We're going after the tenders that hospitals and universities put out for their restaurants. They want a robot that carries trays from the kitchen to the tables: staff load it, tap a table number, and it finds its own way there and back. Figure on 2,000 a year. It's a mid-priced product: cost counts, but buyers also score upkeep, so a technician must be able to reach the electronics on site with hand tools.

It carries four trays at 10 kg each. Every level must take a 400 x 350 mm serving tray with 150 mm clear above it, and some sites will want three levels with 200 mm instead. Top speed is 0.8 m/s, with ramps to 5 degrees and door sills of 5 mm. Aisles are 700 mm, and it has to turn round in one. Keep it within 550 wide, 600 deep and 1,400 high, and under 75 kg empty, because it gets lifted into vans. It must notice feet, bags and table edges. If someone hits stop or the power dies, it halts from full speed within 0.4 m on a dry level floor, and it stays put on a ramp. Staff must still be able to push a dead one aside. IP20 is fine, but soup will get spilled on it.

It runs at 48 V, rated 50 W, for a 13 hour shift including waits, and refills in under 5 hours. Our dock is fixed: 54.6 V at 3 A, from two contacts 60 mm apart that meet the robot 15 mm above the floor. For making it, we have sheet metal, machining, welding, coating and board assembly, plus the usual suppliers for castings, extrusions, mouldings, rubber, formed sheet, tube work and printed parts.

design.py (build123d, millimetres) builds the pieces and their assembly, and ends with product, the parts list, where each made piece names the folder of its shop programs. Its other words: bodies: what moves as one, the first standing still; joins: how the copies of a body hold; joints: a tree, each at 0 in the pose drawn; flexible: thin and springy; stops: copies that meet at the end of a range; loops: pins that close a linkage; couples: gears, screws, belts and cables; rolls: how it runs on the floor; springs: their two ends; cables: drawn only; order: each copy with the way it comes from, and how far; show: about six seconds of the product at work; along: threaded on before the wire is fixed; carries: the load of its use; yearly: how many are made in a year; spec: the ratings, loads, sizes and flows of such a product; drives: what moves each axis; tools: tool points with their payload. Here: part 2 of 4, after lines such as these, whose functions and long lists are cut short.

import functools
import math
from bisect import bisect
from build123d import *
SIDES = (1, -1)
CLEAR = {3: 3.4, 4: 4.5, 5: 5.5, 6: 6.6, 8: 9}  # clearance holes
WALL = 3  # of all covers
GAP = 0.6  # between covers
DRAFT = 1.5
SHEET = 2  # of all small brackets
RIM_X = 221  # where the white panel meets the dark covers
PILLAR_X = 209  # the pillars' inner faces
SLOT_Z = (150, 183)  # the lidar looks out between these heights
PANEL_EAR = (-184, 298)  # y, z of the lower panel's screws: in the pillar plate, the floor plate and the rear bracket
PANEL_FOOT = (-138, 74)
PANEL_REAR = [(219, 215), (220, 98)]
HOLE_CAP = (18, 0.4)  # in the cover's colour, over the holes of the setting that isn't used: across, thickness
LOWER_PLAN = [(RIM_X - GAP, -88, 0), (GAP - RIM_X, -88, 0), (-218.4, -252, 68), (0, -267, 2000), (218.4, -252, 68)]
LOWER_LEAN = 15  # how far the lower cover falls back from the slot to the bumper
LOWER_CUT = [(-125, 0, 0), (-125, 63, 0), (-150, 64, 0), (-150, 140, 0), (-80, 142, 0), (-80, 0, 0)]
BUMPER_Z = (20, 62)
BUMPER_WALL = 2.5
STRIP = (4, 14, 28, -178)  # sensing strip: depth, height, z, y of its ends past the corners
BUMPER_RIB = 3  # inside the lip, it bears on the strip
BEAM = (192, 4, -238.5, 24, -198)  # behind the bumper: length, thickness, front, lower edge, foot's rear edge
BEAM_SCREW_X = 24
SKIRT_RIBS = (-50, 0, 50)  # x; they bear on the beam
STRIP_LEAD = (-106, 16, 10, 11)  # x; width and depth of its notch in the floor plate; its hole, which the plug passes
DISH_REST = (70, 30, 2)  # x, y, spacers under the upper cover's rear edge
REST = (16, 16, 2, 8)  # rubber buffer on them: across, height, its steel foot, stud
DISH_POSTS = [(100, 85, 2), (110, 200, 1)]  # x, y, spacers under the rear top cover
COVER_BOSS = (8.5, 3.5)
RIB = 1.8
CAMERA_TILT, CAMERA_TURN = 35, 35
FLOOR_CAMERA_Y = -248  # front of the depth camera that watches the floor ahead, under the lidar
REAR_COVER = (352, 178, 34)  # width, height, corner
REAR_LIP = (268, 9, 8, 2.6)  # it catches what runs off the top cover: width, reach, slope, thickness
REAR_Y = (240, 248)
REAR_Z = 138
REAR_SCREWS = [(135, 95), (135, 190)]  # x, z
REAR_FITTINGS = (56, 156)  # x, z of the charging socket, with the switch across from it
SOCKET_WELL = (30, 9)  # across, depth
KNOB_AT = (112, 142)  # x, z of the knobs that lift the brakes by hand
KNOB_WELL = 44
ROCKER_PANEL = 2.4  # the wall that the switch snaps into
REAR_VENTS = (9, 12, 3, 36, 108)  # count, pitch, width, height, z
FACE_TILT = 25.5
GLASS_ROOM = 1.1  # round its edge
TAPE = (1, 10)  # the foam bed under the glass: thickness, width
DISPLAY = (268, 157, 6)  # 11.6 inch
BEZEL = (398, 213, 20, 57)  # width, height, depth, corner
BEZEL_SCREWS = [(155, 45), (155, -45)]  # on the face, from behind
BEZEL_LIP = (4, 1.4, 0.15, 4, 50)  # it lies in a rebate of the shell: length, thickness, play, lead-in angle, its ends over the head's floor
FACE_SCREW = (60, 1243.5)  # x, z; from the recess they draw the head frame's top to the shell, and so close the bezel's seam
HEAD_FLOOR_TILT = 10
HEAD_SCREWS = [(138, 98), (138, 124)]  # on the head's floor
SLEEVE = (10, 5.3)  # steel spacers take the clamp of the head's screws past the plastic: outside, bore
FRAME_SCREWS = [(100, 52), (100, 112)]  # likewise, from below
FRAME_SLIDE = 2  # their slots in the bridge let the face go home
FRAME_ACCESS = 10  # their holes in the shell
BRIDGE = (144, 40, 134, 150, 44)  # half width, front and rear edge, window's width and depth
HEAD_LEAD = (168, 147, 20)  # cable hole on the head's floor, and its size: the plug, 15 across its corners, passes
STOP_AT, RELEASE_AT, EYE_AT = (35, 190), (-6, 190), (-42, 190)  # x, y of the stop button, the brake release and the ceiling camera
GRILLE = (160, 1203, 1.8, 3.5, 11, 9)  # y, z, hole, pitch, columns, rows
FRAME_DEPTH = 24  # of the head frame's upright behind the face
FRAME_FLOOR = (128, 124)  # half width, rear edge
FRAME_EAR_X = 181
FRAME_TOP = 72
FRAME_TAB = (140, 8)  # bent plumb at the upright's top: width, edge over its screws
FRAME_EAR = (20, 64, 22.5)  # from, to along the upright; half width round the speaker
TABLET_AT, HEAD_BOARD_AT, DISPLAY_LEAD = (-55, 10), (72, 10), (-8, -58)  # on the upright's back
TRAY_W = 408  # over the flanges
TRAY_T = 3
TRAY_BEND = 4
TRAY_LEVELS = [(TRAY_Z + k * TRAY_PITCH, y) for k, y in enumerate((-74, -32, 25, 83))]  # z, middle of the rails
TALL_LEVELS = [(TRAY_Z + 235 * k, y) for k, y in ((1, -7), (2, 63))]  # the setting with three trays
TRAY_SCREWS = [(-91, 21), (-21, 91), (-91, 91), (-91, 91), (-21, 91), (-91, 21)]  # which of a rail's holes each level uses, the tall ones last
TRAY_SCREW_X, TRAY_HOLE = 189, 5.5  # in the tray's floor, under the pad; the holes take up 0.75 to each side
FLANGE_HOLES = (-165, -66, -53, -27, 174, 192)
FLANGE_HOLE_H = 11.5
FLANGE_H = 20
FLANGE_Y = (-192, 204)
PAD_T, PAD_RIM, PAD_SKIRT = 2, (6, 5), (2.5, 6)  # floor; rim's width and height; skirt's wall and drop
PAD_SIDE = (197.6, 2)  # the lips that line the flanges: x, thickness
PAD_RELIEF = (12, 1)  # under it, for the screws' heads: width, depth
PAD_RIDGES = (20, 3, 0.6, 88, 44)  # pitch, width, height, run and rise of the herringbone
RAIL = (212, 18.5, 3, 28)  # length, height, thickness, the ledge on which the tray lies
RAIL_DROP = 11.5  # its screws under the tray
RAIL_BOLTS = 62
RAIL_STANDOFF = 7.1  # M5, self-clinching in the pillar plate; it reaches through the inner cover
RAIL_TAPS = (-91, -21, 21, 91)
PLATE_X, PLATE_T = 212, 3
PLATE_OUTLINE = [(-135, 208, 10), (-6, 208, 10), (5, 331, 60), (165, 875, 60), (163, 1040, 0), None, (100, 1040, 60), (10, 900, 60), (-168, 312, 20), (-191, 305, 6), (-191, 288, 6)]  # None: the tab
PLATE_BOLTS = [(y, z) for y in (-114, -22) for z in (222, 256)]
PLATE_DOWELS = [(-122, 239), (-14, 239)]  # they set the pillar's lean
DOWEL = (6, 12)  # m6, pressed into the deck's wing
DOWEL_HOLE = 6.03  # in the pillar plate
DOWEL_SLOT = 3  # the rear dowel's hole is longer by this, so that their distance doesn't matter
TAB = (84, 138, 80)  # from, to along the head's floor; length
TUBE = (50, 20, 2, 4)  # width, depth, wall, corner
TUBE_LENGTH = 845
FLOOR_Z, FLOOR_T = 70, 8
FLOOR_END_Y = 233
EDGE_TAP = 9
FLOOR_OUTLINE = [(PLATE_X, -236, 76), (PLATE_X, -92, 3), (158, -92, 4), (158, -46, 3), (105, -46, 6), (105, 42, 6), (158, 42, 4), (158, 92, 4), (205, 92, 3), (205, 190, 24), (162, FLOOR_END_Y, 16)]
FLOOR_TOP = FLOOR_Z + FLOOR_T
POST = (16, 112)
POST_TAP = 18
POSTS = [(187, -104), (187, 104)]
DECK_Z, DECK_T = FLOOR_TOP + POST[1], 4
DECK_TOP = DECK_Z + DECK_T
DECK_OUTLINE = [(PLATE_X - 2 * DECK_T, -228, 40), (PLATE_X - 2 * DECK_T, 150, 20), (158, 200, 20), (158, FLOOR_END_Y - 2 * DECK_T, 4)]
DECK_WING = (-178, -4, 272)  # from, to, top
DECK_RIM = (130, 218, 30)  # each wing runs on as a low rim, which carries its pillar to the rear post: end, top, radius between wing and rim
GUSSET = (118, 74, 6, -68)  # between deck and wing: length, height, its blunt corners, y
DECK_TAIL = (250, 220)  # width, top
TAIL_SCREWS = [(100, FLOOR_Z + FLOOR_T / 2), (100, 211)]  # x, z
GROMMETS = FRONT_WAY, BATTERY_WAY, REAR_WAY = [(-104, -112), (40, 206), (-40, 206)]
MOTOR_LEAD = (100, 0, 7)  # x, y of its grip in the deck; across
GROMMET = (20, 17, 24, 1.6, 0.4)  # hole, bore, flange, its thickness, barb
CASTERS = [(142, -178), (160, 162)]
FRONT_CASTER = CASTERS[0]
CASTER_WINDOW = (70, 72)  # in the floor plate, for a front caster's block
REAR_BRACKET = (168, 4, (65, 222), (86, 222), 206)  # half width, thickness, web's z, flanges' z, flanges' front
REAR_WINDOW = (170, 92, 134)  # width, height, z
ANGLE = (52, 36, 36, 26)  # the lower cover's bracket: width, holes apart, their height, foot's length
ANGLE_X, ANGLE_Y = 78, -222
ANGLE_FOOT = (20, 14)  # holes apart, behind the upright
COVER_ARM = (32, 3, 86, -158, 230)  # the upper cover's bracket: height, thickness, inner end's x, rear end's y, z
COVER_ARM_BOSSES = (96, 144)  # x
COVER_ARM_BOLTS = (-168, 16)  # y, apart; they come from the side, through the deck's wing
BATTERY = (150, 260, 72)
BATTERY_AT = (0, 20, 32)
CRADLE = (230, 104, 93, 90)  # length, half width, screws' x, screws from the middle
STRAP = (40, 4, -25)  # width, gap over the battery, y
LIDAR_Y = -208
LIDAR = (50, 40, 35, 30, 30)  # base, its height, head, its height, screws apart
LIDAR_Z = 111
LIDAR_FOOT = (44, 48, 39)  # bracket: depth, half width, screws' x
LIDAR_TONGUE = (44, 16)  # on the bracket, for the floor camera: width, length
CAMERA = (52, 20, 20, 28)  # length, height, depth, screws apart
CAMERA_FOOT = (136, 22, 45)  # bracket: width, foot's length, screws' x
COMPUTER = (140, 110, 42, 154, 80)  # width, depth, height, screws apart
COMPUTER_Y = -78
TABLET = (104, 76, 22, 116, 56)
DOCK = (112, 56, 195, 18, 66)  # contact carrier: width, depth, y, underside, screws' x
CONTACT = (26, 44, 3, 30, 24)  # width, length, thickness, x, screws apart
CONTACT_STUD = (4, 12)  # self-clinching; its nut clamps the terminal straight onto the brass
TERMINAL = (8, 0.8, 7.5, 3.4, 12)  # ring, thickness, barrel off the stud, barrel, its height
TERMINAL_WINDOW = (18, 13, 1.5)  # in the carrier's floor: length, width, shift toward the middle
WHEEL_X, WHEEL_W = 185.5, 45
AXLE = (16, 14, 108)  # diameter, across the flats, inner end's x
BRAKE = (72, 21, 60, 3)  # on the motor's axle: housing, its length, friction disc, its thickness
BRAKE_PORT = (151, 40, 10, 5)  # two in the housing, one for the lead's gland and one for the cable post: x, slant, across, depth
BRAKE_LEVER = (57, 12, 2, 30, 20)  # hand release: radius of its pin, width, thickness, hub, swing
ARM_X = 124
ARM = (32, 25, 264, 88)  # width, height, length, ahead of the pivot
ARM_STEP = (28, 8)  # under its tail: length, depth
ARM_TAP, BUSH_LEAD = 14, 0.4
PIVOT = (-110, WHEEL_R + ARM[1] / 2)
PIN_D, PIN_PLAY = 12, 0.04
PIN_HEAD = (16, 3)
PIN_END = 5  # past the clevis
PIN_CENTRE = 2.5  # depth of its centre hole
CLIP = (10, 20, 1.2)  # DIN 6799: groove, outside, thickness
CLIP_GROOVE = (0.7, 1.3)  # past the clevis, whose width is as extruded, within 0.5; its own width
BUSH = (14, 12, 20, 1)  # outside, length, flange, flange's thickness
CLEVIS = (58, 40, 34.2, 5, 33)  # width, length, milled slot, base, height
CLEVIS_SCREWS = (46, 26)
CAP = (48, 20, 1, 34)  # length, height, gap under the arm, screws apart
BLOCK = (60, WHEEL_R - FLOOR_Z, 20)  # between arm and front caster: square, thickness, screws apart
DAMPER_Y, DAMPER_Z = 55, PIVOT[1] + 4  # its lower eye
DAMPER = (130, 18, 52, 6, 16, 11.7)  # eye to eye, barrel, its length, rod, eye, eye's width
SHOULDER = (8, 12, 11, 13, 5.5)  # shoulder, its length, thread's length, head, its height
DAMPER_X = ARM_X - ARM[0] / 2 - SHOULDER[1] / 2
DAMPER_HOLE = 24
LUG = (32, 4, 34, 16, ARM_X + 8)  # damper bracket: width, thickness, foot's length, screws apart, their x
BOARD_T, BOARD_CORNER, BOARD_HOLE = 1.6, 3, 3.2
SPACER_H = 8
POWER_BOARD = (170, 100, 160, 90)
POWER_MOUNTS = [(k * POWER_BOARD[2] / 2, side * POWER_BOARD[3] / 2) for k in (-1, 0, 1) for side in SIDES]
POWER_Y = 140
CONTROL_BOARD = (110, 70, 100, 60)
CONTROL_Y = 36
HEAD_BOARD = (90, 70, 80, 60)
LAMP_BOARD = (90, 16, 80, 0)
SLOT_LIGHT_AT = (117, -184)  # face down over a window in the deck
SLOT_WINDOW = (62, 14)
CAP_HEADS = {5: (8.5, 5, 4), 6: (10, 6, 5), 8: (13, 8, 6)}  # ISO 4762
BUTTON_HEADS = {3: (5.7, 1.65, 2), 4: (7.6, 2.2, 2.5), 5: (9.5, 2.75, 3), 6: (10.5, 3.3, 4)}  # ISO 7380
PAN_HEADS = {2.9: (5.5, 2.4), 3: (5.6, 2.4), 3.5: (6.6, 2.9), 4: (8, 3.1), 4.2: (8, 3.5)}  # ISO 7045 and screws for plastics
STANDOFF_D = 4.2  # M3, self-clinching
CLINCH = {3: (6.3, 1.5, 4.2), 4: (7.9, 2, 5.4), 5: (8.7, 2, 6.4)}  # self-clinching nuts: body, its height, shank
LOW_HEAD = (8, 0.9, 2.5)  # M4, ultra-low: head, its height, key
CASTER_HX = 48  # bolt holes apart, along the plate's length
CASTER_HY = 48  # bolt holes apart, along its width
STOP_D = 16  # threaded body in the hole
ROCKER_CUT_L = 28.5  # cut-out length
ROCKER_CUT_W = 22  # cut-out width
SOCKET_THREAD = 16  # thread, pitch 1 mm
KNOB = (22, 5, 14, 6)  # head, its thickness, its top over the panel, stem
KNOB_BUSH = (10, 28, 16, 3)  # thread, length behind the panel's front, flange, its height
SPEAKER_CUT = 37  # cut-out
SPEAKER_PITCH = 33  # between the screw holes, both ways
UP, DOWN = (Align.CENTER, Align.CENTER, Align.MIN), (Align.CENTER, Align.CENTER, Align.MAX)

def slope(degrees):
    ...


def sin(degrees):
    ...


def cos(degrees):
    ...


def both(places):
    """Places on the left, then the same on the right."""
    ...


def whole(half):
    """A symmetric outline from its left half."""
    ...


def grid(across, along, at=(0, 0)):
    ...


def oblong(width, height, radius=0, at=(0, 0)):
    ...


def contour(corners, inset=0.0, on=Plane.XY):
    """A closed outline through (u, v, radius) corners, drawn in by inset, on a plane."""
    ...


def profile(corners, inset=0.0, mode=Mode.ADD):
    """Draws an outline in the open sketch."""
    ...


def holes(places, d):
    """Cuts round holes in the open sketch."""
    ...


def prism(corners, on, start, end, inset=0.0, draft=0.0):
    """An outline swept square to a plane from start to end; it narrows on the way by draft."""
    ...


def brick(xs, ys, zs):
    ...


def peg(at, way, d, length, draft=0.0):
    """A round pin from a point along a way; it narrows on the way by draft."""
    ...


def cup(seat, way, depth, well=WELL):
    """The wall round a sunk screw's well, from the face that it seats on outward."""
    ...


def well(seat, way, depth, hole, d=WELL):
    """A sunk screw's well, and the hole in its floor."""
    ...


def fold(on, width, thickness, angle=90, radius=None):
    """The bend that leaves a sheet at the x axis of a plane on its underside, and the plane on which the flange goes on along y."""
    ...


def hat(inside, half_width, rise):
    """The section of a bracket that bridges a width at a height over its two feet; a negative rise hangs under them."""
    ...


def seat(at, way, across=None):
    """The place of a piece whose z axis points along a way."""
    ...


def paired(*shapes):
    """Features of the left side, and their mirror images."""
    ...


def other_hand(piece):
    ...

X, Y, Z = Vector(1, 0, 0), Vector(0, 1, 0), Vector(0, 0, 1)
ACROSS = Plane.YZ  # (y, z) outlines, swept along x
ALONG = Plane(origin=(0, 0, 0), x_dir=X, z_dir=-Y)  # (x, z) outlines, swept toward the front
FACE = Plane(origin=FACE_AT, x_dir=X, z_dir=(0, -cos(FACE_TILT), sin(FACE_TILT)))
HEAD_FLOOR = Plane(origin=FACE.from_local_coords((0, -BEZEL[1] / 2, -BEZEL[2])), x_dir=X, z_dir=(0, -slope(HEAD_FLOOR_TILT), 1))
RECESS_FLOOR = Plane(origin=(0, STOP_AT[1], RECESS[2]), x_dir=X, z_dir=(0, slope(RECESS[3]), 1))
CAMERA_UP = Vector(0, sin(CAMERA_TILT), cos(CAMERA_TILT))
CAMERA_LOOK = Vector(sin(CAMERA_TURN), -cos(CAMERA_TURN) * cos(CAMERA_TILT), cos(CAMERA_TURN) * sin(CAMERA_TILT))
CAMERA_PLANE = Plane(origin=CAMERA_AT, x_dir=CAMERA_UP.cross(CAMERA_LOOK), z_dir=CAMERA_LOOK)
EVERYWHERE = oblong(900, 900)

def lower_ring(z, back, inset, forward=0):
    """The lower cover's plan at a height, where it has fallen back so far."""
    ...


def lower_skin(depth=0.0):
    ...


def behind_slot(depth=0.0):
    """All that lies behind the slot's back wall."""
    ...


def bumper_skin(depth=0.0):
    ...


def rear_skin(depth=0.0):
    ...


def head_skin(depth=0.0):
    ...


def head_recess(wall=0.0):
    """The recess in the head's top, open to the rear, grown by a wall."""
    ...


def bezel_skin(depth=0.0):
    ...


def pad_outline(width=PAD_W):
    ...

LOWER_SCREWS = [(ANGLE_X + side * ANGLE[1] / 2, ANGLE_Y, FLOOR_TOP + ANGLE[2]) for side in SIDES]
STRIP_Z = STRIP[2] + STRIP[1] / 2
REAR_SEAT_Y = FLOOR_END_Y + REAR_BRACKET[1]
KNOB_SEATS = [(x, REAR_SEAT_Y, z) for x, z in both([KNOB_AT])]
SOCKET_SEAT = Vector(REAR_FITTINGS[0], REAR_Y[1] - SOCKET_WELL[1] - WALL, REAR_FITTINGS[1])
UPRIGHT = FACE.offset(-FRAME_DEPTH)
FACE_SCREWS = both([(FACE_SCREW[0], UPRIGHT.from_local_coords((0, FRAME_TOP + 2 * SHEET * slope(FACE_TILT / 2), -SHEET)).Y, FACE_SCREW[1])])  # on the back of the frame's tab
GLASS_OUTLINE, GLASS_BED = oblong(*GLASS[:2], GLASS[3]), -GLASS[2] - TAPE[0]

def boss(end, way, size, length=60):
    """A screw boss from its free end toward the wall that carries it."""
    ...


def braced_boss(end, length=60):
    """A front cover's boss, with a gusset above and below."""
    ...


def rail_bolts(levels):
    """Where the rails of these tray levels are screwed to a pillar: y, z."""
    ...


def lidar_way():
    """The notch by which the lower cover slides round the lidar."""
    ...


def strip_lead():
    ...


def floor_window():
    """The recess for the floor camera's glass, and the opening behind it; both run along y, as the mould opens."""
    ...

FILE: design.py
def make_lower_cover():
    back_wall = (behind_slot() & brick((GAP - RIM_X, RIM_X - GAP), (-300, 0), (SLOT_Z[0] - 1, SLOT_Z[1] - 1))) & prism(LOWER_PLAN, Plane.XY, 100, 200, 6)
    ribs = [prism(oblong(RIB - 0.2, BUMPER_Z[1] - BEAM[3] - 4, 0, (x, (BUMPER_Z[1] + BEAM[3]) / 2)), ALONG, 0.3 - BEAM[2], 5 - BEAM[2], draft=-DRAFT) for x in SKIRT_RIBS]
    with BuildPart() as cover:
        add(lower_skin() & brick((-260, 260), (-300, 0), (BUMPER_Z[0], 200)))
        add(lower_skin(WALL).cut(*paired(*map(braced_boss, LOWER_SCREWS)), *ribs), mode=Mode.SUBTRACT)
        add(back_wall)
        add([behind_slot(WALL), lidar_way(), strip_lead(), *floor_window(), prism(LOWER_CUT, ACROSS, -260, 260)], mode=Mode.SUBTRACT)
    return cover.part


def skirt(grown=0):
    """The body behind the bumper, grown all round by so much."""
    return Solid.extrude(Face(lower_ring(BUMPER_Z[0] - 5, LOWER_LEAN, WALL - 0.05 - grown)), Z * 60)


def strip_room(play=0.0, deeper=0.0):
    depth, height, z, end = STRIP
    return skirt(depth + deeper) & brick((-260, 260), (-300, end + play), (z - play, z + height + play))


def bumper_hollow(depth=BUMPER_WALL, rib=BUMPER_RIB):
    return (bumper_skin(depth) & brick((-190, 190), (-300, -150), (0, 100))) - brick((-200, 200), (-300, -140), (STRIP_Z - rib / 2, STRIP_Z + rib / 2))


def make_bumper():
    """A hollow rubber lip over the sensing strip; the rib inside it lies on the strip, so no travel is lost."""
    with BuildPart() as bumper:
        add(bumper_skin() & brick((-260, 260), (-300, LOWER_CUT[0][0]), (0, 100)))
        add([skirt(), bumper_hollow(), strip_room(0.5)], mode=Mode.SUBTRACT)
    return bumper.part


def rear_openings():
    count, pitch, width, height, z = REAR_VENTS
    face = ALONG.offset(-REAR_Y[1])
    vents = [prism(oblong(width, height, 1.2, ((k - (count - 1) / 2) * pitch, z)), face, -1, WALL + 1) for k in range(count)]
    switch = [prism(oblong(ROCKER_CUT_W + more, ROCKER_CUT_L + 0.2 + more, 0, (-REAR_FITTINGS[0], REAR_FITTINGS[1])), face, start, WALL + 1) for more, start in ((0, -1), (8, ROCKER_PANEL))]
    return [*vents, *switch, well(SOCKET_SEAT, Y, 30, SOCKET_THREAD + 0.3, SOCKET_WELL[0]), *[well(at, Y, 30, KNOB[0] + 2, KNOB_WELL) for at in KNOB_SEATS]]


def rear_lip(top=0.0, thickness=REAR_LIP[3], inset=0.0):
    """The lip that reaches under the top cover's rear edge and falls outward, or a layer along it."""
    width, reach, fall, _ = REAR_LIP
    z = REAR_Z + REAR_COVER[1] / 2 + top - thickness / 2
    return Solid.make_loft([contour(oblong(width - 2 * inset - 2 * run * slope(DRAFT), thickness, 0, (0, z + run * slope(fall))), on=ALONG.offset(run - REAR_Y[0])) for run in (-inset * 8, reach - inset)], True)


def make_rear_cover():
    seats = [(x, REAR_SEAT_Y, z) for x, z in both(REAR_SCREWS)]
    with BuildPart() as cover:
        add(rear_skin())
        add(rear_skin(WALL), mode=Mode.SUBTRACT)
        add(rear_lip())
        add([*[cup(at, Y, REAR_Y[1] - REAR_SEAT_Y - 1) for at in seats], cup(SOCKET_SEAT, Y, SOCKET_WELL[1] + 1, SOCKET_WELL[0] + 1)])
        add([cup(at, Y, REAR_Y[1] - REAR_SEAT_Y - 1, KNOB_WELL + 1) for at in KNOB_SEATS])
        add([*[well(at, Y, 30, CLEAR[4]) for at in seats], *rear_openings()], mode=Mode.SUBTRACT)
    return cover.part


def bezel_openings():
    glass_seat = prism(GLASS_OUTLINE, FACE, GLASS_BED, 1, -GLASS_ROOM)
    return [glass_seat, prism(oblong(DISPLAY[0] + 3, DISPLAY[1] + 3, 3), FACE, GLASS_BED - WALL, 0)]


def bezel_lap(play=0.0):
    """All that lies inside the bezel's lip, grown by a play. It runs over the top and down both sides, so that the face still slides in along the head's floor."""
    length, t, _, lead, end = BEZEL_LIP
    return prism(oblong(BEZEL[0], BEZEL[1], BEZEL[3]), FACE, 0.4 - BEZEL[2], -BEZEL[2] - length - 2 * play, WALL - t - play, lead) & prism(EVERYWHERE, HEAD_FLOOR, end - 3 * play, 300)


def make_bezel():
    with BuildPart() as bezel:
        add([bezel_skin(), bezel_lap()])
        add(bezel_skin(WALL) - prism(GLASS_OUTLINE, FACE, GLASS_BED - 2.5, 1, -GLASS_ROOM - 1.5), mode=Mode.SUBTRACT)
        add([boss(UPRIGHT.from_local_coords(at), FACE.z_dir, COVER_BOSS, FRAME_DEPTH + GLASS_BED - 2) for at in both(BEZEL_SCREWS)])
        add(bezel_openings(), mode=Mode.SUBTRACT)
    return bezel.part


def make_glass_tape():
    with BuildPart() as tape:
        with BuildSketch():
            profile(GLASS_OUTLINE)
            profile(GLASS_OUTLINE, TAPE[1], Mode.SUBTRACT)
        extrude(amount=-TAPE[0])
    return tape.part


def grille_holes():
    """A field of holes with its corners left out."""
    y, z, d, pitch, columns, rows = GRILLE
    spots = [(u - columns // 2, v - rows // 2) for u in range(columns) for v in range(rows)]
    return [peg((FRAME_EAR_X, y + u * pitch, z + v * pitch), X, d, 20, -0.5) for u, v in spots if abs(u) + abs(v) < (columns + rows) // 2 - 2]


def head_top_holes():
    return [peg(RECESS_FLOOR.from_local_coords((x, y - STOP_AT[1], -WALL / 2)) - Z * WALL, Z, STOP_D + 0.3, 2 * WALL) for x, y in (STOP_AT, RELEASE_AT, EYE_AT)]


def head_floor_holes():
    places = [*((x, y, SLEEVE[0] + 1.2) for x, y in HEAD_SCREWS), *((x, y, FRAME_ACCESS) for x, y in FRAME_SCREWS), HEAD_LEAD]
    return paired(*[peg(HEAD_FLOOR.from_local_coords((x, y, WALL / 2)) - Z * 5, Z, d, 28) for x, y, d in places])


def make_head_shell():
    with BuildPart() as shell:
        add(head_skin())
        add([head_skin(WALL) - head_recess(WALL), bezel_lap(BEZEL_LIP[2])], mode=Mode.SUBTRACT)
        add([cup(at, Y, 50) for at in FACE_SCREWS])
        add([head_recess(), *[well(at, Y, 50, CLEAR[4]) for at in FACE_SCREWS]], mode=Mode.SUBTRACT)
        add([*paired(*grille_holes()), *head_top_holes(), *head_floor_holes()], mode=Mode.SUBTRACT)
    return shell.part


# Trays

TRAY_HOLES = sorted({y + tap for (_, y), taps in zip(TRAY_LEVELS + TALL_LEVELS, TRAY_SCREWS) for tap in taps})


def flange_outline(low, high):
    """A tray's raised side: y, z."""
    front, rear = FLANGE_Y
    return [(front, low, 0), (rear, low, 0), (rear - 9, high, 6), (front + 18, high, 16)]


def make_tray():
    """Bent aluminium sheet; it stands on z = 0."""
    flat_x = TRAY_W / 2 - TRAY_T - TRAY_BEND
    length, middle = FLANGE_Y[1] - FLANGE_Y[0], sum(FLANGE_Y) / 2
    bend, side = fold(Plane(origin=(flat_x, middle, 0), x_dir=-Y, z_dir=Z), length, TRAY_T, radius=TRAY_BEND)
    with BuildPart() as tray:
        with BuildSketch(side):
            profile([(middle - y, z, r) for y, z, r in flange_outline(0, FLANGE_H - TRAY_T - TRAY_BEND)])
            holes([(middle - y, FLANGE_HOLE_H - TRAY_T - TRAY_BEND) for y in FLANGE_HOLES], CLEAR[4])
        extrude(amount=TRAY_T)
        add(bend)
        mirror(about=Plane.YZ)
        with BuildSketch():
            profile(pad_outline(TRAY_W - 2 * TRAY_T), TRAY_BEND)
            holes(both([(TRAY_SCREW_X, y) for y in TRAY_HOLES]), TRAY_HOLE)
        extrude(amount=TRAY_T)
    return tray.part


def make_pad():
    """Silicone mat with a rim, and a skirt that hangs over the tray's front and rear edges."""
    pitch, width, height, run, rise = PAD_RIDGES
    zigzag = [(k * run, rise * (k % 2)) for k in range(-2, 3)]
    beside = TRAY_W / 2 - TRAY_T - TRAY_BEND
    with BuildPart() as pad:
        with BuildSketch(Plane.XY.offset(-PAD_SKIRT[1])):
            profile(pad_outline())
        extrude(amount=PAD_SKIRT[1] + PAD_RIM[1])
        fillet(pad.edges().group_by(Axis.Z)[-1], 2)
        with BuildSketch():
            profile(pad_outline(), PAD_SKIRT[0] + 1)
        extrude(amount=-PAD_SKIRT[1], mode=Mode.SUBTRACT)
        with BuildSketch(Plane.XY.offset(PAD_T)):
            profile(pad_outline(), PAD_RIM[0])
        extrude(amount=PAD_RIM[1], mode=Mode.SUBTRACT)
        for side in SIDES:
            with BuildSketch(ACROSS.offset(side * PAD_SIDE[0])):
                profile(flange_outline(PAD_T, FLANGE_H - TRAY_T))
            extrude(amount=-side * PAD_SIDE[1])
        with BuildSketch(ALONG.offset(1 - FLANGE_Y[0])):  # the tray's flanges rise here
            Polygon((beside - 1, -10), (beside - 1, 0), (beside, 0), (PAD_SIDE[0], 1), (PAD_SIDE[0], 30), (beside + 10, 30), (beside + 10, -10), align=None)
            mirror(about=Plane.YZ)
        extrude(amount=FLANGE_Y[0] - FLANGE_Y[1] - 2, mode=Mode.SUBTRACT)
        with BuildSketch(Plane.XY.offset(PAD_T)):
            with Locations((0, -4)), GridLocations(0, pitch, 1, 20):
                Polygon(*zigzag, *((x, y + width) for x, y in reversed(zigzag)), align=None)
        extrude(amount=height)
        with BuildSketch(), Locations(*both([(TRAY_SCREW_X, (TRAY_HOLES[0] + TRAY_HOLES[-1]) / 2)])):
            SlotCenterToCenter(TRAY_HOLES[-1] - TRAY_HOLES[0], PAD_RELIEF[0], rotation=90)
        extrude(amount=PAD_RELIEF[1], mode=Mode.SUBTRACT)
    return pad.part


def make_rail():
    """An angle. Its back lies on z = 0 with its two screw holes on the x axis, and its ledge stands out along z."""
    length, height, t, width = RAIL
    bend, ledge = fold(Plane(origin=(0, RAIL_DROP - 2 * t, 0)), length, t)
    with BuildPart() as rail:
        with BuildSketch(Plane(origin=(0, RAIL_DROP - 2 * t, 0), x_dir=-X, z_dir=Z)):
            profile(flange(length, height - 2 * t, 5))
            holes(grid(2 * RAIL_BOLTS, 0, (0, RAIL_DROP - 2 * t)), CLEAR[5])
        extrude(amount=t)
        add(bend)
        with BuildSketch(ledge):
            profile(flange(length, width - 2 * t, 5))
            holes([(x, PILLAR_X - TRAY_SCREW_X - 2 * t) for x in RAIL_TAPS], 4)
        extrude(amount=t)
    return rail.part


# Chassis and frames

FRONT_CASTER_SCREWS, REAR_CASTER_SCREWS = ([hole for at in both([caster]) for hole in grid(CASTER_HX, CASTER_HY, at)] for caster in CASTERS)
BLOCK_SCREWS = grid(0, BLOCK[2], (ARM_X, FRONT_CASTER[1]))
BLOCK_HOLES = [*grid(CASTER_HX, CASTER_HY), *((x - FRONT_CASTER[0], y - FRONT_CASTER[1]) for x, y in BLOCK_SCREWS)]
CLEVIS_HOLES = [hole for side in SIDES for hole in grid(*CLEVIS_SCREWS, (side * ARM_X, PIVOT[0]))]
CRADLE_HOLES = grid(2 * CRADLE[2], 2 * CRADLE[3], BATTERY_AT[:2])
STRAP_HOLES = both([(CRADLE[2], STRAP[2])])
CRADLE_DROP = BATTERY_AT[2] - FLOOR_Z + SHEET
STRAP_RISE = BATTERY_AT[2] + BATTERY[2] + STRAP[1] - FLOOR_TOP
LIDAR_HOLES = grid(2 * LIDAR_FOOT[2], LIDAR[4], (0, LIDAR_Y))
FLOOR_CAMERA_HOLES = grid(CAMERA[3], 0, (0, FLOOR_CAMERA_Y + CAMERA[2] / 2))
DOCK_HOLES = both([(DOCK[4], DOCK[2])])
ANGLE_HOLES = both([(ANGLE_X + side * ANGLE_FOOT[0] / 2, ANGLE_Y + ANGLE_FOOT[1]) for side in SIDES])
BEAM_HOLES = both([(BEAM_SCREW_X, ANGLE_Y + ANGLE_FOOT[1])])
WING_BOLTS = grid(0, COVER_ARM_BOLTS[1], (COVER_ARM_BOLTS[0], COVER_ARM[4]))
LUG_HOLES = both([(LUG[4], DAMPER_Y + side * LUG[3] / 2) for side in SIDES])
COMPUTER_HOLES = grid(*COMPUTER[3:], (0, COMPUTER_Y))

BOARD_HOLES = [*((x, POWER_Y + y) for x, y in POWER_MOUNTS), *grid(*CONTROL_BOARD[2:], (0, CONTROL_Y)), *both(grid(*LAMP_BOARD[2:], SLOT_LIGHT_AT))]
CAMERA_PLACES = [Plane(origin=(side * at.X, at.Y, at.Z), x_dir=CAMERA_UP.cross(look), z_dir=look) for side in SIDES for at, look in [(CAMERA_PLANE.offset(-WALL).origin, Vector(side * CAMERA_LOOK.X, CAMERA_LOOK.Y, CAMERA_LOOK.Z))]]
CAMERA_SCREWS = [on.from_local_coords((side * CAMERA[3] / 2, -CAMERA[1] / 2 - SHEET, -CAMERA[2] / 2)) for on in CAMERA_PLACES for side in SIDES]
CAMERA_BEND_Y = CAMERA_SCREWS[0].Y + (CAMERA_SCREWS[0].Z - DECK_TOP) / slope(CAMERA_TILT) + 2 * SHEET * slope(CAMERA_TILT / 2)
CAMERA_HOLES = both([(CAMERA_FOOT[2], round(CAMERA_BEND_Y + CAMERA_FOOT[1] - 9))])
FRAME_PLANE = HEAD_FLOOR.offset(WALL + SHEET)
TABLET_HOLES = grid(*TABLET[3:], TABLET_AT)
HEAD_BOARD_HOLES = grid(*HEAD_BOARD[2:], HEAD_BOARD_AT)


def make_floor_plate():
    with BuildPart() as plate:
        with BuildSketch(Plane.XY.offset(FLOOR_Z)):
            profile(whole(FLOOR_OUTLINE))
            with Locations(BATTERY_AT[:2]):
                RectangleRounded(BATTERY[0] + 2 * SHEET, BATTERY[1] + 2, 4, mode=Mode.SUBTRACT)
            with Locations((STRIP_LEAD[0], FLOOR_OUTLINE[0][1])):
                RectangleRounded(STRIP_LEAD[1], 2 * STRIP_LEAD[2], 5, mode=Mode.SUBTRACT)
            holes(both(POSTS), CLEAR[8])
            with Locations(*both([FRONT_CASTER])):
                RectangleRounded(*CASTER_WINDOW, 5, mode=Mode.SUBTRACT)
            holes([*CLEVIS_HOLES, *REAR_CASTER_SCREWS, *BEAM_HOLES], 6)
            holes([*CRADLE_HOLES, *STRAP_HOLES], 5)
            holes(ANGLE_HOLES, CLEAR[5])
            holes([*LIDAR_HOLES, *DOCK_HOLES], 4)
            holes([(0, DOCK[2])], GROMMET[0])
        extrude(amount=FLOOR_T)
        edges = [*paired(peg((PLATE_X, *PANEL_FOOT), -X, 4, EDGE_TAP)), *paired(peg((TAIL_SCREWS[0][0], FLOOR_END_Y, TAIL_SCREWS[0][1]), -Y, 4, EDGE_TAP))]
        add(edges, mode=Mode.SUBTRACT)
    return plate.part


def make_post():
    with BuildPart() as post:
        Cylinder(POST[0] / 2, POST[1], align=UP)
        chamfer(post.edges().filter_by(GeomType.CIRCLE), 0.5)
        with Locations((0, 0, POST[1]), Location((0, 0, 0), (180, 0, 0))):
            Hole(4, POST_TAP)
    return post.part


def make_deck():
    (front, rear, top), (end, rim, blend), rise = DECK_WING, DECK_RIM, DECK_Z + 2 * DECK_T
    middle, outline = (front + end) / 2, [(end, rise, 0), (front, rise, 0), (front, top, 8), (rear, top, 8), (rear, rim, blend), (end, rim, 8)]
    wing_bend, wing = fold(Plane(origin=(DECK_OUTLINE[0][0], middle, DECK_Z), x_dir=-Y, z_dir=Z), end - front, DECK_T)
    tail_bend, tail = fold(Plane(origin=(0, DECK_OUTLINE[-1][1], DECK_Z)), DECK_TAIL[0], DECK_T)
    with BuildPart() as deck:
        with BuildSketch(wing):
            profile([(middle - y, z - rise, r) for y, z, r in outline])
            holes([(middle - y, z - rise) for y, z in PLATE_BOLTS], CLEAR[8])
            holes([(middle - y, z - rise) for y, z in PLATE_DOWELS], DOWEL[0])
            holes([(middle - y, z - rise) for y, z in WING_BOLTS], CLEAR[6])
        extrude(amount=DECK_T)
        add(wing_bend)
        mirror(about=Plane.YZ)
        with BuildSketch(tail):
            profile(flange(DECK_TAIL[0], DECK_TAIL[1] - rise, 6))
            holes(both([(TAIL_SCREWS[1][0], TAIL_SCREWS[1][1] - rise)]), 4)
        extrude(amount=DECK_T)
        add(tail_bend)
        with BuildSketch(Plane.XY.offset(DECK_Z)):
            profile(whole(DECK_OUTLINE))
            holes(both(POSTS), CLEAR[8])
            holes(both([(DAMPER_X, DAMPER_Y)]), DAMPER_HOLE)
            holes([*GROMMETS, *both([MOTOR_LEAD[:2]])], GROMMET[0])
            holes([*LUG_HOLES, *COMPUTER_HOLES, *CAMERA_HOLES, *both([at[:2] for at in (*DISH_POSTS, DISH_REST)])], 4)
            holes(BOARD_HOLES, 3)
            with Locations(*both([SLOT_LIGHT_AT])):
                RectangleRounded(*SLOT_WINDOW, 3, mode=Mode.SUBTRACT)
        extrude(amount=DECK_T)
    return deck.part


def make_gusset():
    """It keeps a wing of the deck upright; its heel, at the origin, clears the bend."""
    length, height, blunt, _ = GUSSET
    with BuildPart() as gusset:
        with BuildSketch():
            Polygon((blunt, 0), (length, 0), (length, blunt), (blunt, height), (0, height), (0, blunt), align=None)
        extrude(amount=DECK_T / 2, both=True)
    return gusset.part


def flange(width, height, radius):
    return [(-width / 2, 0, 0), (width / 2, 0, 0), (width / 2, height, radius), (-width / 2, height, radius)]


def make_rear_bracket():
    half, t, (low, high), (wing_low, wing_high), front = REAR_BRACKET
    web, middle = ALONG.offset(-FLOOR_END_Y - t), (wing_low + wing_high) / 2
    bend, wing = fold(Plane(origin=(half - 2 * t, FLOOR_END_Y + t, middle), x_dir=-Z, z_dir=-Y), wing_high - wing_low, t)
    with BuildPart() as bracket:
        with BuildSketch(wing):
            profile(flange(wing_high - wing_low, wing.origin.Y - front, 5))
            holes([(middle - z, wing.origin.Y - y) for y, z in PANEL_REAR], 4)
        extrude(amount=t)
        add(bend)
        mirror(about=Plane.YZ)
        with BuildSketch(web):
            profile(whole([(half - 40, low, 6), (half - 2 * t, wing_low - 8, 4), (half - 2 * t, high, 0)]))
            with Locations((0, REAR_WINDOW[2])):
                RectangleRounded(*REAR_WINDOW[:2], 10, mode=Mode.SUBTRACT)
            holes(both(TAIL_SCREWS), CLEAR[4])
            holes(both(REAR_SCREWS), 4)
            holes(both([KNOB_AT]), KNOB_BUSH[0] + 0.5)
        extrude(amount=t)
    return bracket.part


def make_cover_bracket():
    """An angle; its upright's front lies on y = 0, its foot points to +y."""
    width, apart, height, length = ANGLE
    bend, upright = fold(Plane(origin=(0, 2 * SHEET, 0), x_dir=-X, z_dir=Z), width, SHEET)
    with BuildPart() as bracket:
        with BuildSketch(Plane(origin=(0, 2 * SHEET, 0))):
            profile(flange(width, length - 2 * SHEET, 4))
            holes(grid(ANGLE_FOOT[0], 0, (0, ANGLE_FOOT[1] - 2 * SHEET)), CLINCH[5][2])
        extrude(amount=SHEET)
        add(bend)
        with BuildSketch(upright):
            profile(flange(width, height + 8 - 2 * SHEET, 6))
            holes(grid(apart, 0, (0, height - 2 * SHEET)), 4.8)
        extrude(amount=SHEET)
    return bracket.part


def make_cover_arm():
    """It carries the upper cover's nose from the deck's wing. Its front lies on y = 0 and its side on x = 0; turned over, it serves the other side."""
    height, t, inner, rear, _ = COVER_ARM
    side_x = PLATE_X - DECK_T
    front = Plane(origin=(-2 * t, 0, 0), x_dir=Z, z_dir=Y)
    bend, side = fold(front, height, t)
    with BuildPart() as arm:
        with BuildSketch(Plane(origin=front.origin, x_dir=-Z, z_dir=Y)):
            profile(flange(height, side_x - inner - 2 * t, 6))
            holes([(0, side_x - x - 2 * t) for x in COVER_ARM_BOSSES], CLEAR[5])
        extrude(amount=t)
        add(bend)
        with BuildSketch(side):
            profile(flange(height, rear - ANGLE_Y - 2 * t, 4))
            holes(grid(COVER_ARM_BOLTS[1], 0, (0, COVER_ARM_BOLTS[0] - ANGLE_Y - 2 * t)), 5)
        extrude(amount=t)
    return arm.part


def make_bumper_beam():
    """An angle under the floor plate, which takes a knock on the bumper."""
    length, t, front, low, rear = BEAM
    foot = Plane(origin=(0, front + 2 * t, FLOOR_Z), x_dir=X, z_dir=-Z)
    bend, leg = fold(foot, length, t)
    with BuildPart() as beam:
        with BuildSketch(Plane(origin=foot.origin, x_dir=-X, z_dir=-Z)):
            profile(flange(length, rear - foot.origin.Y, 5))
            holes([(x, y - foot.origin.Y) for x, y in BEAM_HOLES], CLEAR[6])
            holes([(x, y - foot.origin.Y) for x, y in ANGLE_HOLES], CLEAR[5])
        extrude(amount=t)
        add(bend)
        with BuildSketch(leg):
            profile(flange(length, leg.origin.Z - low, 5))
        extrude(amount=t)
    return beam.part


def make_cradle():
    """It is screwed under the floor plate, so that the battery comes out downward; its feet lie on z = 0."""
    with BuildPart() as cradle:
        with BuildSketch(Plane.XZ):
            profile(hat(BATTERY[0] + 2 * SHEET, CRADLE[1], CRADLE_DROP))
        extrude(amount=CRADLE[0] / 2, both=True)
        with Locations(*[(x, y - BATTERY_AT[1]) for x, y in CRADLE_HOLES]):
            Hole(CLEAR[5] / 2)
    return cradle.part


def make_strap():
    with BuildPart() as strap:
        with BuildSketch(Plane.XZ):
            profile(hat(BATTERY[0] + 2 * SHEET, CRADLE[1], STRAP_RISE))
        extrude(amount=STRAP[0] / 2, both=True)
        with Locations(*[(x, 0) for x, _ in STRAP_HOLES]):
            Hole(CLEAR[5] / 2)
    return strap.part


def make_lidar_bracket():
    with BuildPart() as bracket:
        with BuildSketch(Plane.XZ):
            profile(hat(LIDAR[0] + 4, LIDAR_FOOT[1], LIDAR_Z - FLOOR_TOP - SHEET))
        extrude(amount=LIDAR_FOOT[0] / 2, both=True)
        with BuildSketch(Plane(origin=(0, -LIDAR_FOOT[0] / 2, LIDAR_Z - FLOOR_TOP - SHEET), x_dir=-X, z_dir=Z)):
            profile(flange(*LIDAR_TONGUE, 5))
            holes([(x, LIDAR_Y - LIDAR_FOOT[0] / 2 - y) for x, y in FLOOR_CAMERA_HOLES], CLEAR[3])
        extrude(amount=SHEET)
        with GridLocations(2 * LIDAR_FOOT[2], LIDAR[4], 2, 2):
            Hole(CLEAR[4] / 2)
        with GridLocations(LIDAR[4], LIDAR[4], 2, 2):
            Hole(CLEAR[3] / 2)
    return bracket.part


def make_camera_bracket():
    width, length, _ = CAMERA_FOOT
    bend, ramp = fold(Plane(origin=(0, CAMERA_BEND_Y, DECK_TOP), x_dir=-X, z_dir=Z), width, SHEET, CAMERA_TILT)
    screws = [ramp.to_local_coords(at) for at in CAMERA_SCREWS]
    reach = max(at.Y for at in screws) + 7
    with BuildPart() as bracket:
        with BuildSketch(Plane(origin=(0, CAMERA_BEND_Y, DECK_TOP))):
            profile(flange(width, length, 4))
            holes([(x, y - CAMERA_BEND_Y) for x, y in CAMERA_HOLES], CLEAR[4])
        extrude(amount=SHEET)
        add(bend)
        with BuildSketch(ramp):
            profile(whole([(width / 2, 0, 0), (width / 2, reach - 32, 6), (width / 2 - 46, reach, 6)]))
            holes([(at.X, at.Y) for at in screws], CLEAR[3])
        extrude(amount=SHEET)
    return bracket.part


def make_contact_carrier():
    """An open box under the floor plate; its rim lies on z = 0."""
    width, depth, _, low, ear = DOCK
    deep = FLOOR_Z - low
    with BuildPart() as carrier:
        with BuildSketch():
            RectangleRounded(width, depth, 8)
        extrude(amount=-deep, taper=DRAFT)
        with BuildSketch():
            SlotCenterToCenter(2 * ear, 16)
            holes(both([(ear, 0)]), CLEAR[4])
        extrude(amount=-WALL)
        add(prism(oblong(width, depth, 8), Plane.XY, 0, WALL - deep, WALL, DRAFT), mode=Mode.SUBTRACT)
        with GridLocations(2 * CONTACT[3], CONTACT[4], 2, 2):
            Hole(CLEAR[3] / 2)
        with BuildSketch(), Locations(*both([(CONTACT[3] - TERMINAL_WINDOW[2], 0)])):
            SlotOverall(*TERMINAL_WINDOW[:2])
        extrude(amount=-deep, mode=Mode.SUBTRACT)
    return carrier.part


def make_contact():
    with BuildPart() as contact:
        with BuildSketch():
            RectangleRounded(*CONTACT[:2], 5)
            holes(grid(0, CONTACT[4]), 3)
            holes([(0, 0)], CONTACT_STUD[0])
        extrude(amount=CONTACT[2])
    return contact.part


@functools.cache
def make_left_pillar_plate():
    """It carries the trays; its top is bent in as a tab under the head."""
    front, rear, length = TAB
    root = HEAD_FLOOR.from_local_coords((PLATE_X, (front + rear) / 2, -WALL - 2 * PLATE_T))
    bend, tab = fold(Plane(origin=root, x_dir=HEAD_FLOOR.y_dir, z_dir=X), rear - front, PLATE_T, -90)
    ends = [root + HEAD_FLOOR.y_dir * side * (rear - front) / 2 for side in SIDES]
    k, screws = PLATE_OUTLINE.index(None), [tab.to_local_coords(HEAD_FLOOR.from_local_coords(at)) for at in HEAD_SCREWS]
    with BuildPart() as plate:
        with BuildSketch(ACROSS.offset(PLATE_X)):
            profile([*PLATE_OUTLINE[:k], *((end.Y, end.Z, 0) for end in ends), *PLATE_OUTLINE[k + 1:]])
            holes(PLATE_BOLTS, CLEAR[8])
            holes(PLATE_DOWELS[:1], DOWEL_HOLE)
            with Locations(PLATE_DOWELS[1]):
                SlotCenterToCenter(DOWEL_SLOT, DOWEL_HOLE, mode=Mode.SUBTRACT)
            holes(rail_bolts(TRAY_LEVELS + TALL_LEVELS), RAIL_STANDOFF)
            holes([PANEL_EAR], CLINCH[4][2])
        extrude(amount=PLATE_T)
        add(bend)
        with BuildSketch(tab):
            profile([(-(rear - front) / 2, 0, 0), ((rear - front) / 2, 0, 0), (screws[1].X + 10, length, 8), (screws[0].X - 10, length, 8)])
            holes([(at.X, at.Y) for at in screws], CLINCH[5][2])
        extrude(amount=PLATE_T)
    return plate.part


def make_right_pillar_plate():
    return other_hand(make_left_pillar_plate())


def make_pillar_tube():
    width, depth, wall, corner = TUBE
    with BuildPart() as tube:
        with BuildSketch():
            RectangleRounded(depth, width, corner)
            offset(amount=-wall, mode=Mode.SUBTRACT)
        extrude(amount=TUBE_LENGTH)
    return tube.part


def speaker_places():
    return [seat((side * FRAME_EAR_X, *GRILLE[:2]), X * side, Y * side) for side in SIDES]


def make_head_bridge():
    """It joins the pillars inside the head, and clamps the shell to their tabs."""
    half, front, rear, *window = BRIDGE
    with BuildPart() as bridge:
        with BuildSketch():
            profile(whole([(FRAME_SCREWS[0][0] + 14, front, 6), (half, HEAD_SCREWS[0][1] - 14, 10), (half, rear, 6)]))
            with Locations((0, (front + rear) / 2)):
                RectangleRounded(*window, 10, mode=Mode.SUBTRACT)
            holes(both(HEAD_SCREWS), CLEAR[5])
            with Locations(*both(FRAME_SCREWS)):
                SlotCenterToCenter(FRAME_SLIDE, CLEAR[4], rotation=90, mode=Mode.SUBTRACT)
        extrude(amount=SHEET)
    return bridge.part


def make_head_frame():
    """A drawer: floor, an upright that takes the bezel and the boards, two ears for the speakers, and a tab for the shell's screws."""
    lean = 90 - FACE_TILT - HEAD_FLOOR_TILT  # between floor and upright
    corner = -UPRIGHT.to_local_coords(FRAME_PLANE.origin).Z / HEAD_FLOOR.y_dir.dot(FACE.z_dir)
    start = corner + 2 * SHEET / slope(lean / 2)
    half, rear = FRAME_FLOOR
    bend, upright = fold(Plane(origin=FRAME_PLANE.from_local_coords((0, start)), x_dir=-X, z_dir=FRAME_PLANE.z_dir), 2 * half, SHEET, 180 - lean)
    foot = UPRIGHT.to_local_coords(upright.origin).Y
    (low, high, reach), side = FRAME_EAR, FRAME_EAR_X - 2 * SHEET
    ear_bend, ear = fold(Plane(origin=UPRIGHT.from_local_coords((side, (low + high) / 2)), x_dir=FACE.y_dir, z_dir=-FACE.z_dir), high - low, SHEET)
    tab_bend, tab = fold(Plane(origin=UPRIGHT.from_local_coords((0, FRAME_TOP, -SHEET)), x_dir=X, z_dir=FACE.z_dir), FRAME_TAB[0], SHEET, FACE_TILT)
    rise = FACE_SCREW[1] - tab.origin.Z
    speaker = ear.to_local_coords(Vector(FRAME_EAR_X, *GRILLE[:2]))
    bolts = [ear.to_local_coords(Vector(FRAME_EAR_X, y, z)) for y, z in grid(SPEAKER_PITCH, SPEAKER_PITCH, GRILLE[:2])]
    corners = [ear.to_local_coords(Vector(FRAME_EAR_X, GRILLE[0] + u * reach, GRILLE[1] + v * reach)) for u, v in ((-1, 1), (1, 1), (1, -1))]
    with BuildPart() as frame:
        with BuildSketch(ear):
            profile([((low - high) / 2, 0, 0), ((high - low) / 2, 0, 0), *((at.X, at.Y, 6) for at in corners)])
            holes([(speaker.X, speaker.Y)], SPEAKER_CUT)
            holes([(at.X, at.Y) for at in bolts], CLINCH[3][2])
        extrude(amount=SHEET)
        add(ear_bend)
        mirror(about=Plane.YZ)
        with BuildSketch(UPRIGHT):
            profile(whole([(half, foot, 0), (half, foot + 8, 6), (side, foot + 36, 10), (side, FRAME_TOP, 6)]))
            holes(both(BEZEL_SCREWS), 4.8)
            holes(TABLET_HOLES, CLINCH[4][2])
            holes(HEAD_BOARD_HOLES, STANDOFF_D)
            holes([DISPLAY_LEAD], GROMMET[0])
        extrude(amount=-SHEET)
        add([bend, tab_bend])
        with BuildSketch(tab):
            profile(flange(FRAME_TAB[0], rise + FRAME_TAB[1], 5))
            holes(both([(FACE_SCREW[0], rise)]), CLINCH[4][2])
        extrude(amount=SHEET)
        with BuildSketch(FRAME_PLANE):
            profile(whole([(half, start, 0), (half, rear, 10)]))
            with Locations((0, sum(BRIDGE[1:3]) / 2)):
                RectangleRounded(*BRIDGE[3:], 10, mode=Mode.SUBTRACT)
            holes(both(FRAME_SCREWS), CLINCH[4][2])
        extrude(amount=SHEET)
    return frame.part


# Suspension. The arm and the clevis are built round the pivot.

def make_arm():
    width, height, length, nose = ARM
    axle, under_z, tail = -PIVOT[0], -height / 2, length - nose
    with BuildPart() as arm:
        with BuildSketch(Plane.YZ):
            with Locations((length / 2 - nose, 0)):
                Rectangle(length, height)
            holes([(0, 0)], BUSH[0])
            holes([(DAMPER_Y - PIVOT[0], DAMPER_Z - PIVOT[1])], 6)
            with Locations((axle, under_z)):  # the motor's axle lies here on its flat
                Rectangle(AXLE[0] + 0.1, AXLE[1], mode=Mode.SUBTRACT)
            with Locations((tail, under_z)):  # the step that meets the droop pad
                Rectangle(2 * ARM_STEP[0], 2 * ARM_STEP[1], mode=Mode.SUBTRACT)
        extrude(amount=width / 2, both=True)
        chamfer(arm.edges().filter_by(lambda edge: edge.geom_type == GeomType.CIRCLE and abs(edge.radius - BUSH[0] / 2) < 0.01), BUSH_LEAD)
        with Locations(*[Location((0, axle + side * CAP[3] / 2, under_z), (180, 0, 0)) for side in SIDES]):
            Hole(3, ARM_TAP)
        with Locations(*[(0, y - PIVOT[0]) for _, y in BLOCK_SCREWS]):
            Hole(CLEAR[6] / 2)
    return arm.part


def make_caster_block():
    """It hangs a front caster under the arm's nose, through the floor plate."""
    with BuildPart() as block:
        with BuildSketch():
            Rectangle(BLOCK[0], BLOCK[0])
            holes(BLOCK_HOLES, 6)
        extrude(amount=BLOCK[1])
    return block.part


def make_axle_cap():
    """Built round the axle. Its screws draw it onto the axle's flat across a gap."""
    length, height, gap, apart = CAP
    with BuildPart() as cap:
        with Locations((0, 0, -gap)):
            Box(ARM[0], length, height, align=DOWN)
        Box(ARM[0], AXLE[0] + 0.1, AXLE[1], mode=Mode.SUBTRACT)
        with GridLocations(0, apart, 1, 2):
            Hole(CLEAR[6] / 2)
    return cap.part


def clevis_section(stock=0.0):
    """stock: what the extrusion leaves on each flank of the slot."""
    width, _, slot, base, height = CLEVIS
    low, flank = FLOOR_TOP - PIVOT[1], slot / 2 - stock
    return whole([(width / 2, low, 1), (width / 2, low + height, 1), (flank, low + height, 0), (flank, low + base, 0)])


def make_clevis():
    with BuildPart() as clevis:
        with BuildSketch(Plane.XZ):
            profile(clevis_section())
        extrude(amount=CLEVIS[1] / 2, both=True)
        with Locations(Location((0, 0, 0), (0, 90, 0))):
            Hole(PIN_D / 2)
        with GridLocations(*CLEVIS_SCREWS, 2, 2):
            Hole(CLEAR[6] / 2)
    return clevis.part


def pin_profile():
    """Radius and length from under the head."""
    r, head, groove, end = (PIN_D - PIN_PLAY) / 2, PIN_HEAD[0] / 2, CLEVIS[0] + CLIP_GROOVE[0], CLEVIS[0] + PIN_END
    return [(0, -PIN_HEAD[1]), (head - 0.5, -PIN_HEAD[1]), (head, 0.5 - PIN_HEAD[1]), (head, 0), (r, 0), (r, groove), (CLIP[0] / 2, groove), (CLIP[0] / 2, groove + CLIP_GROOVE[1]), (r, groove + CLIP_GROOVE[1]), (r, end - 0.8), (r - 0.8, end), (PIN_CENTRE * slope(30), end), (0, end - PIN_CENTRE)]


def make_pivot_pin():
    return turned(pin_profile())


def turned(points):
    with BuildPart() as piece:
        with BuildSketch(Plane.XZ):
            Polygon(*points, align=None)
        revolve(axis=Axis.Z)
    return piece.part


def make_damper_bracket():
    """Its upright's face lies on x = 0, its foot points to +x."""
    width, t, length, apart, screw_x = LUG
    eye = DAMPER_Z + DAMPER[0] - DECK_TOP - 2 * t
    bend, upright = fold(Plane(origin=(2 * t, 0, 0), x_dir=Y, z_dir=Z), width, t)
    with BuildPart() as bracket:
        with BuildSketch(Plane(origin=(2 * t, 0, 0), x_dir=-Y, z_dir=Z)):
            profile(flange(width, length - 2 * t, 5))
            holes(grid(apart, 0, (0, screw_x - ARM_X + ARM[0] / 2 - 2 * t)), CLEAR[4])
        extrude(amount=t)
        add(bend)
        with BuildSketch(upright):
            profile(flange(width, eye + 11, 12))
            holes([(0, eye)], 6.2)
        extrude(amount=t)
    return bracket.part


# Circuit boards, bare

def board(size, mounts=None):
    with BuildPart() as plate:
        with BuildSketch():
            RectangleRounded(*size[:2], BOARD_CORNER)
            holes(mounts or grid(*size[2:]), BOARD_HOLE)
        extrude(amount=BOARD_T)
    return plate.part


def make_power_board():
    return board(POWER_BOARD, POWER_MOUNTS)


def make_control_board():
    return board(CONTROL_BOARD)


def make_head_board():
    return board(HEAD_BOARD)


def make_lamp_board():
    return board(LAMP_BOARD)


def make_slot_light_board():
    return board(LAMP_BOARD)


# Bought parts

def ring(outside, inside, length, z=0):
    with BuildPart() as piece:
        with BuildSketch(Plane.XY.offset(z)):
            Circle(outside / 2)
            Circle(inside / 2, mode=Mode.SUBTRACT)
        extrude(amount=length)
    return piece.part


def headed(d, length, head, point=(0.6, 0.6), key=None):
    """A screw with a head of this profile, and a hexagon socket or a cross recess."""
    top = head[-1][1]
    with BuildPart() as screw:
        add(turned([(0, -length), (d / 2 - point[0], -length), (d / 2, point[1] - length), (d / 2, 0), *head, (0, top)]))
        with BuildSketch(Plane.XY.offset(top)):
            if key:
                RegularPolygon(key / 2, 6, major_radius=False)
            else:
                Rectangle(0.95 * d, 0.22 * d)
                Rectangle(0.22 * d, 0.95 * d)
        extrude(amount=-0.55 * top, mode=Mode.SUBTRACT)
    return screw.part


def make_cap_screw(d, length):
    across, height, key = CAP_HEADS[d]
    return headed(d, length, [(across / 2, 0), (across / 2, 0.9 * height), (0.45 * across, height)], key=key)


def make_button_screw(d, length):
    across, height, key = BUTTON_HEADS[d]
    return headed(d, length, [(across / 2, 0), (across / 2, 0.2 * height), (0.42 * across, 0.6 * height), (0.62 * key, height)], (0.4, 0.4), key)


def make_pan_screw(d, length, point=(0.4, 0.4)):
    across, height = PAN_HEADS[d]
    return headed(d, length, [(across / 2, 0), (across / 2, 0.5 * height), (0.32 * across, height)], point)


def make_tapping_screw(d, length):
    return make_pan_screw(d, length, (0.4 * d, 0.8 * d))


def make_shoulder_screw():
    d, length, thread, across, height = SHOULDER
    with BuildPart() as screw:
        add(turned([(0, -thread), (2.5, -thread), (3, 0.5 - thread), (3, 0), (d / 2, 0), (d / 2, length), (across / 2, length), (across / 2, length + height), (0, length + height)]))
        with BuildSketch(Plane.XY.offset(length + height)):
            RegularPolygon(2, 6, major_radius=False)
        extrude(amount=-3.3, mode=Mode.SUBTRACT)
    return screw.part


def make_lock_nut(d, flats, body, height):
    """With a nylon insert."""
    with BuildPart() as nut:
        with BuildSketch():
            RegularPolygon(flats / 2, 6, major_radius=False)
        extrude(amount=body)
        Cylinder(0.44 * flats, height, align=UP)
        Hole(d / 2)
    return nut.part


def make_low_screw(d, length):
    across, height, key = LOW_HEAD
    return headed(d, length, [(across / 2, 0), (across / 2, 0.6 * height), (0.44 * across, height)], (0.4, 0.4), key)


def make_dowel():
    r, length = DOWEL[0] / 2, DOWEL[1]
    return turned([(0, 0), (0.8 * r, 0), (r, 0.2 * r), (r, length - 0.2 * r), (0.8 * r, length), (0, length)])


def make_rest_stud():
    across, _, foot, stud = REST
    return turned([(0, -stud), (1.6, -stud), (2, 0.4 - stud), (2, 0), (across / 2, 0), (across / 2, foot), (0, foot)])


def make_rest_buffer():
    across, height, foot, _ = REST
    return turned([(0, foot), (across / 2, foot), (across / 2, height - 2), (across / 2 - 2, height), (0, height)])


def make_clinch_nut(d):
    body, height, shank = CLINCH[d]
    return turned([(d / 2, -0.9), (shank / 2, -0.9), (shank / 2, 0), (body / 2, 0), (body / 2, height), (d / 2, height)])


def make_stud():
    """Its head lies flush in the sheet's far face, on z = 0."""
    r, length = CONTACT_STUD[0] / 2, CONTACT_STUD[1]
    return turned([(0, 0), (r, 0), (r, length - 0.45), (r - 0.45, length), (0, length)])


def make_terminal():
    """A ring terminal whose barrel is bent up."""
    across, t, reach, barrel, height = TERMINAL
    with BuildPart() as terminal:
        with BuildSketch():
            Circle(across / 2)
            SlotCenterPoint((reach / 2, 0), (reach, 0), barrel)
            Circle(CONTACT_STUD[0] / 2 + 0.15, mode=Mode.SUBTRACT)
        extrude(amount=t)
        with Locations((reach, 0)):
            Cylinder(barrel / 2, height, align=UP)
        with Locations((reach, 0, height)):
            Hole(barrel / 2 - 0.4, height / 2)
    return terminal.part


def make_standoff():
    """It is pressed through a sheet, whose far face lies on z = 0."""
    return ring(STANDOFF_D, 3, SHEET + SPACER_H)


def make_spacer(d, pitch, height, flats):
    """A hexagon standoff; its stud and its tapped hole are twice its thread's size long."""
    with BuildPart() as spacer:
        Cylinder(0.59 * flats, height, align=UP)
        chamfer(spacer.edges().filter_by(GeomType.CIRCLE), 0.08 * flats)
        with BuildSketch():
            RegularPolygon(flats / 2, 6, major_radius=False, rotation=30)
        extrude(amount=height, mode=Mode.INTERSECT)
        with Locations((0, 0, height)):
            Cylinder(d / 2, 2 * d, align=DOWN, mode=Mode.SUBTRACT)
        Cylinder(d / 2 - 0.65 * pitch, 1.5 * pitch, align=DOWN)
        with Locations((0, 0, -1.5 * pitch)):
            Cylinder(d / 2, 2 * d - 1.5 * pitch, align=DOWN)
        chamfer(spacer.edges().group_by(Axis.Z)[0], 0.6 * pitch)
    return spacer.part

def make_clip():
    groove, outside, thickness = CLIP
    with BuildPart() as clip:
        with BuildSketch():
            Circle(outside / 2)
            Circle(groove / 2, mode=Mode.SUBTRACT)
            Polygon((0, 0), (2.5, 4.3), (outside / 2, 6), (outside / 2, -6), (2.5, -4.3), align=None, mode=Mode.SUBTRACT)
        extrude(amount=thickness)
    return clip.part


def make_bush():
    outside, length, collar, collar_t = BUSH
    return turned([(PIN_D / 2 + 0.02, collar_t - length), (outside / 2 - 0.4, collar_t - length), (outside / 2, collar_t - length + 0.8), (outside / 2, 0), (collar / 2, 0), (collar / 2, collar_t), (PIN_D / 2 + 0.02, collar_t)])


def make_hole_cap():
    across, t = HOLE_CAP
    return turned([(0, 0), (across / 2, 0), (across / 2 - t, t), (0, t)])


def make_foot(across, height):
    return turned([(0, -height), (0.42 * across, -height), (across / 2, 0), (0, 0)])


def make_grommet(panel):
    """A slit nylon bushing that snaps into a plate."""
    (hole, bore, outside), (lip, barb) = (size / 2 for size in GROMMET[:3]), GROMMET[3:]
    with BuildPart() as grommet:
        add(turned([(bore, lip), (outside - 0.6, lip), (outside, 0), (hole - 0.05, 0), (hole - 0.05, -panel - 0.1), (hole + barb, -panel - 0.1), (hole - 0.6, -panel - 4), (bore, -panel - 4)]))
        with PolarLocations(bore, 6):
            Box(5, 2, panel + 4, align=DOWN, mode=Mode.SUBTRACT)
    return grommet.part


def make_lead_grip():
    """A split bushing that closes round a motor's lead and snaps into the deck; the plug passes the bare hole."""
    bore, lip = MOTOR_LEAD[2] / 2, GROMMET[3]
    with BuildPart() as grip:
        add(make_grommet(DECK_T))
        add(turned([(bore, 0), (GROMMET[1] / 2, 0), (GROMMET[1] / 2, lip), (bore + 2.5, lip), (bore + 1.5, lip + 7), (bore, lip + 7)]))
    return grip.part


def make_lead_clip():
    """It holds a lead along its y axis, as high as the middle of the pillar's tube."""
    with BuildPart() as clip:
        with BuildSketch(Plane.XZ):
            with Locations((0, TUBE[1] / 2)):
                Circle(4.6)
            Rectangle(4, TUBE[1] / 2, align=(Align.CENTER, Align.MIN))
            with Locations((0, TUBE[1] / 2)):
                Circle(3.1, mode=Mode.SUBTRACT)
                Rectangle(4, 6, align=(Align.CENTER, Align.MIN), mode=Mode.SUBTRACT)
        extrude(amount=4, both=True)
        Box(12, 20, 2, align=UP)
    return clip.part


# The hub motor is built along z, which points outward from the middle of its tyre.
MOTOR_FACE = WHEEL_W / 2 - 2
MOTOR_BEARING = (17, 30, 7)
AXLE_END, AXLE_SHOULDER = AXLE[2] - WHEEL_X, ARM_X + ARM[0] / 2 - WHEEL_X
LEVER_AT = -MOTOR_FACE - 2 - BRAKE[1] + 0.1


def make_motor_stator():
    """The fixed axle with its two flats, and the wound stator on it. The leads' way from the brake's housing is left out"""
    r = MOTOR_BEARING[0] / 2
    with BuildPart() as stator:
        with BuildSketch(Plane.XY.offset(-9)):
            Circle(44)
            with PolarLocations(50, 27):
                Rectangle(18, 7)
        extrude(amount=20)
        add(ring(76, 26, 8, -9), mode=Mode.SUBTRACT)
        add(turned([(0, AXLE_END), (AXLE[0] / 2, AXLE_END), (AXLE[0] / 2, AXLE_SHOULDER), (11, AXLE_SHOULDER), (11, -MOTOR_FACE - 1), (r, -MOTOR_FACE - 1), (r, MOTOR_FACE - 2.5), (0, MOTOR_FACE - 2.5)]))
        with BuildSketch(Plane.XY.offset(AXLE_END)):
            with GridLocations(0, AXLE[1] + 4, 1, 2):
                Rectangle(AXLE[0], 4)
        extrude(amount=AXLE_SHOULDER - AXLE_END, mode=Mode.SUBTRACT)
    return stator.part


def make_motor_drive():
    """The servo drive and its encoder, in the stator's hollow."""
    return ring(74, 26, 4, -5)


def make_motor_brake():
    """Coil, springs, armature and pressure plate, fixed on the axle. The springs clamp the disc when the coil has no current."""
    r, face, disc = BRAKE[0] / 2, -MOTOR_FACE - 2, BRAKE[2] / 2 + 1
    plate, armature = face - 2.5, face - 2.9 - BRAKE[3]
    back, step, hub = face - BRAKE[1], LEVER_AT + BRAKE_LEVER[2] + 0.2, BRAKE_LEVER[3] / 2
    x, slant, across, depth = BRAKE_PORT
    ways = [Vector(side * sin(slant), cos(slant), 0) for side in SIDES]
    with BuildPart() as brake:
        add(turned([(11, back - 1), (hub + 3, back - 1), (hub + 3, back), (hub, back), (hub, step), (r - 1, step), (r, step + 1), (r, face), (16, face), (16, plate), (disc, plate), (disc, armature), (11, armature)]))
        add([peg(way * (r - depth) + Z * (x - WHEEL_X), way, across, 2 * depth) for way in ways], mode=Mode.SUBTRACT)
    return brake.part
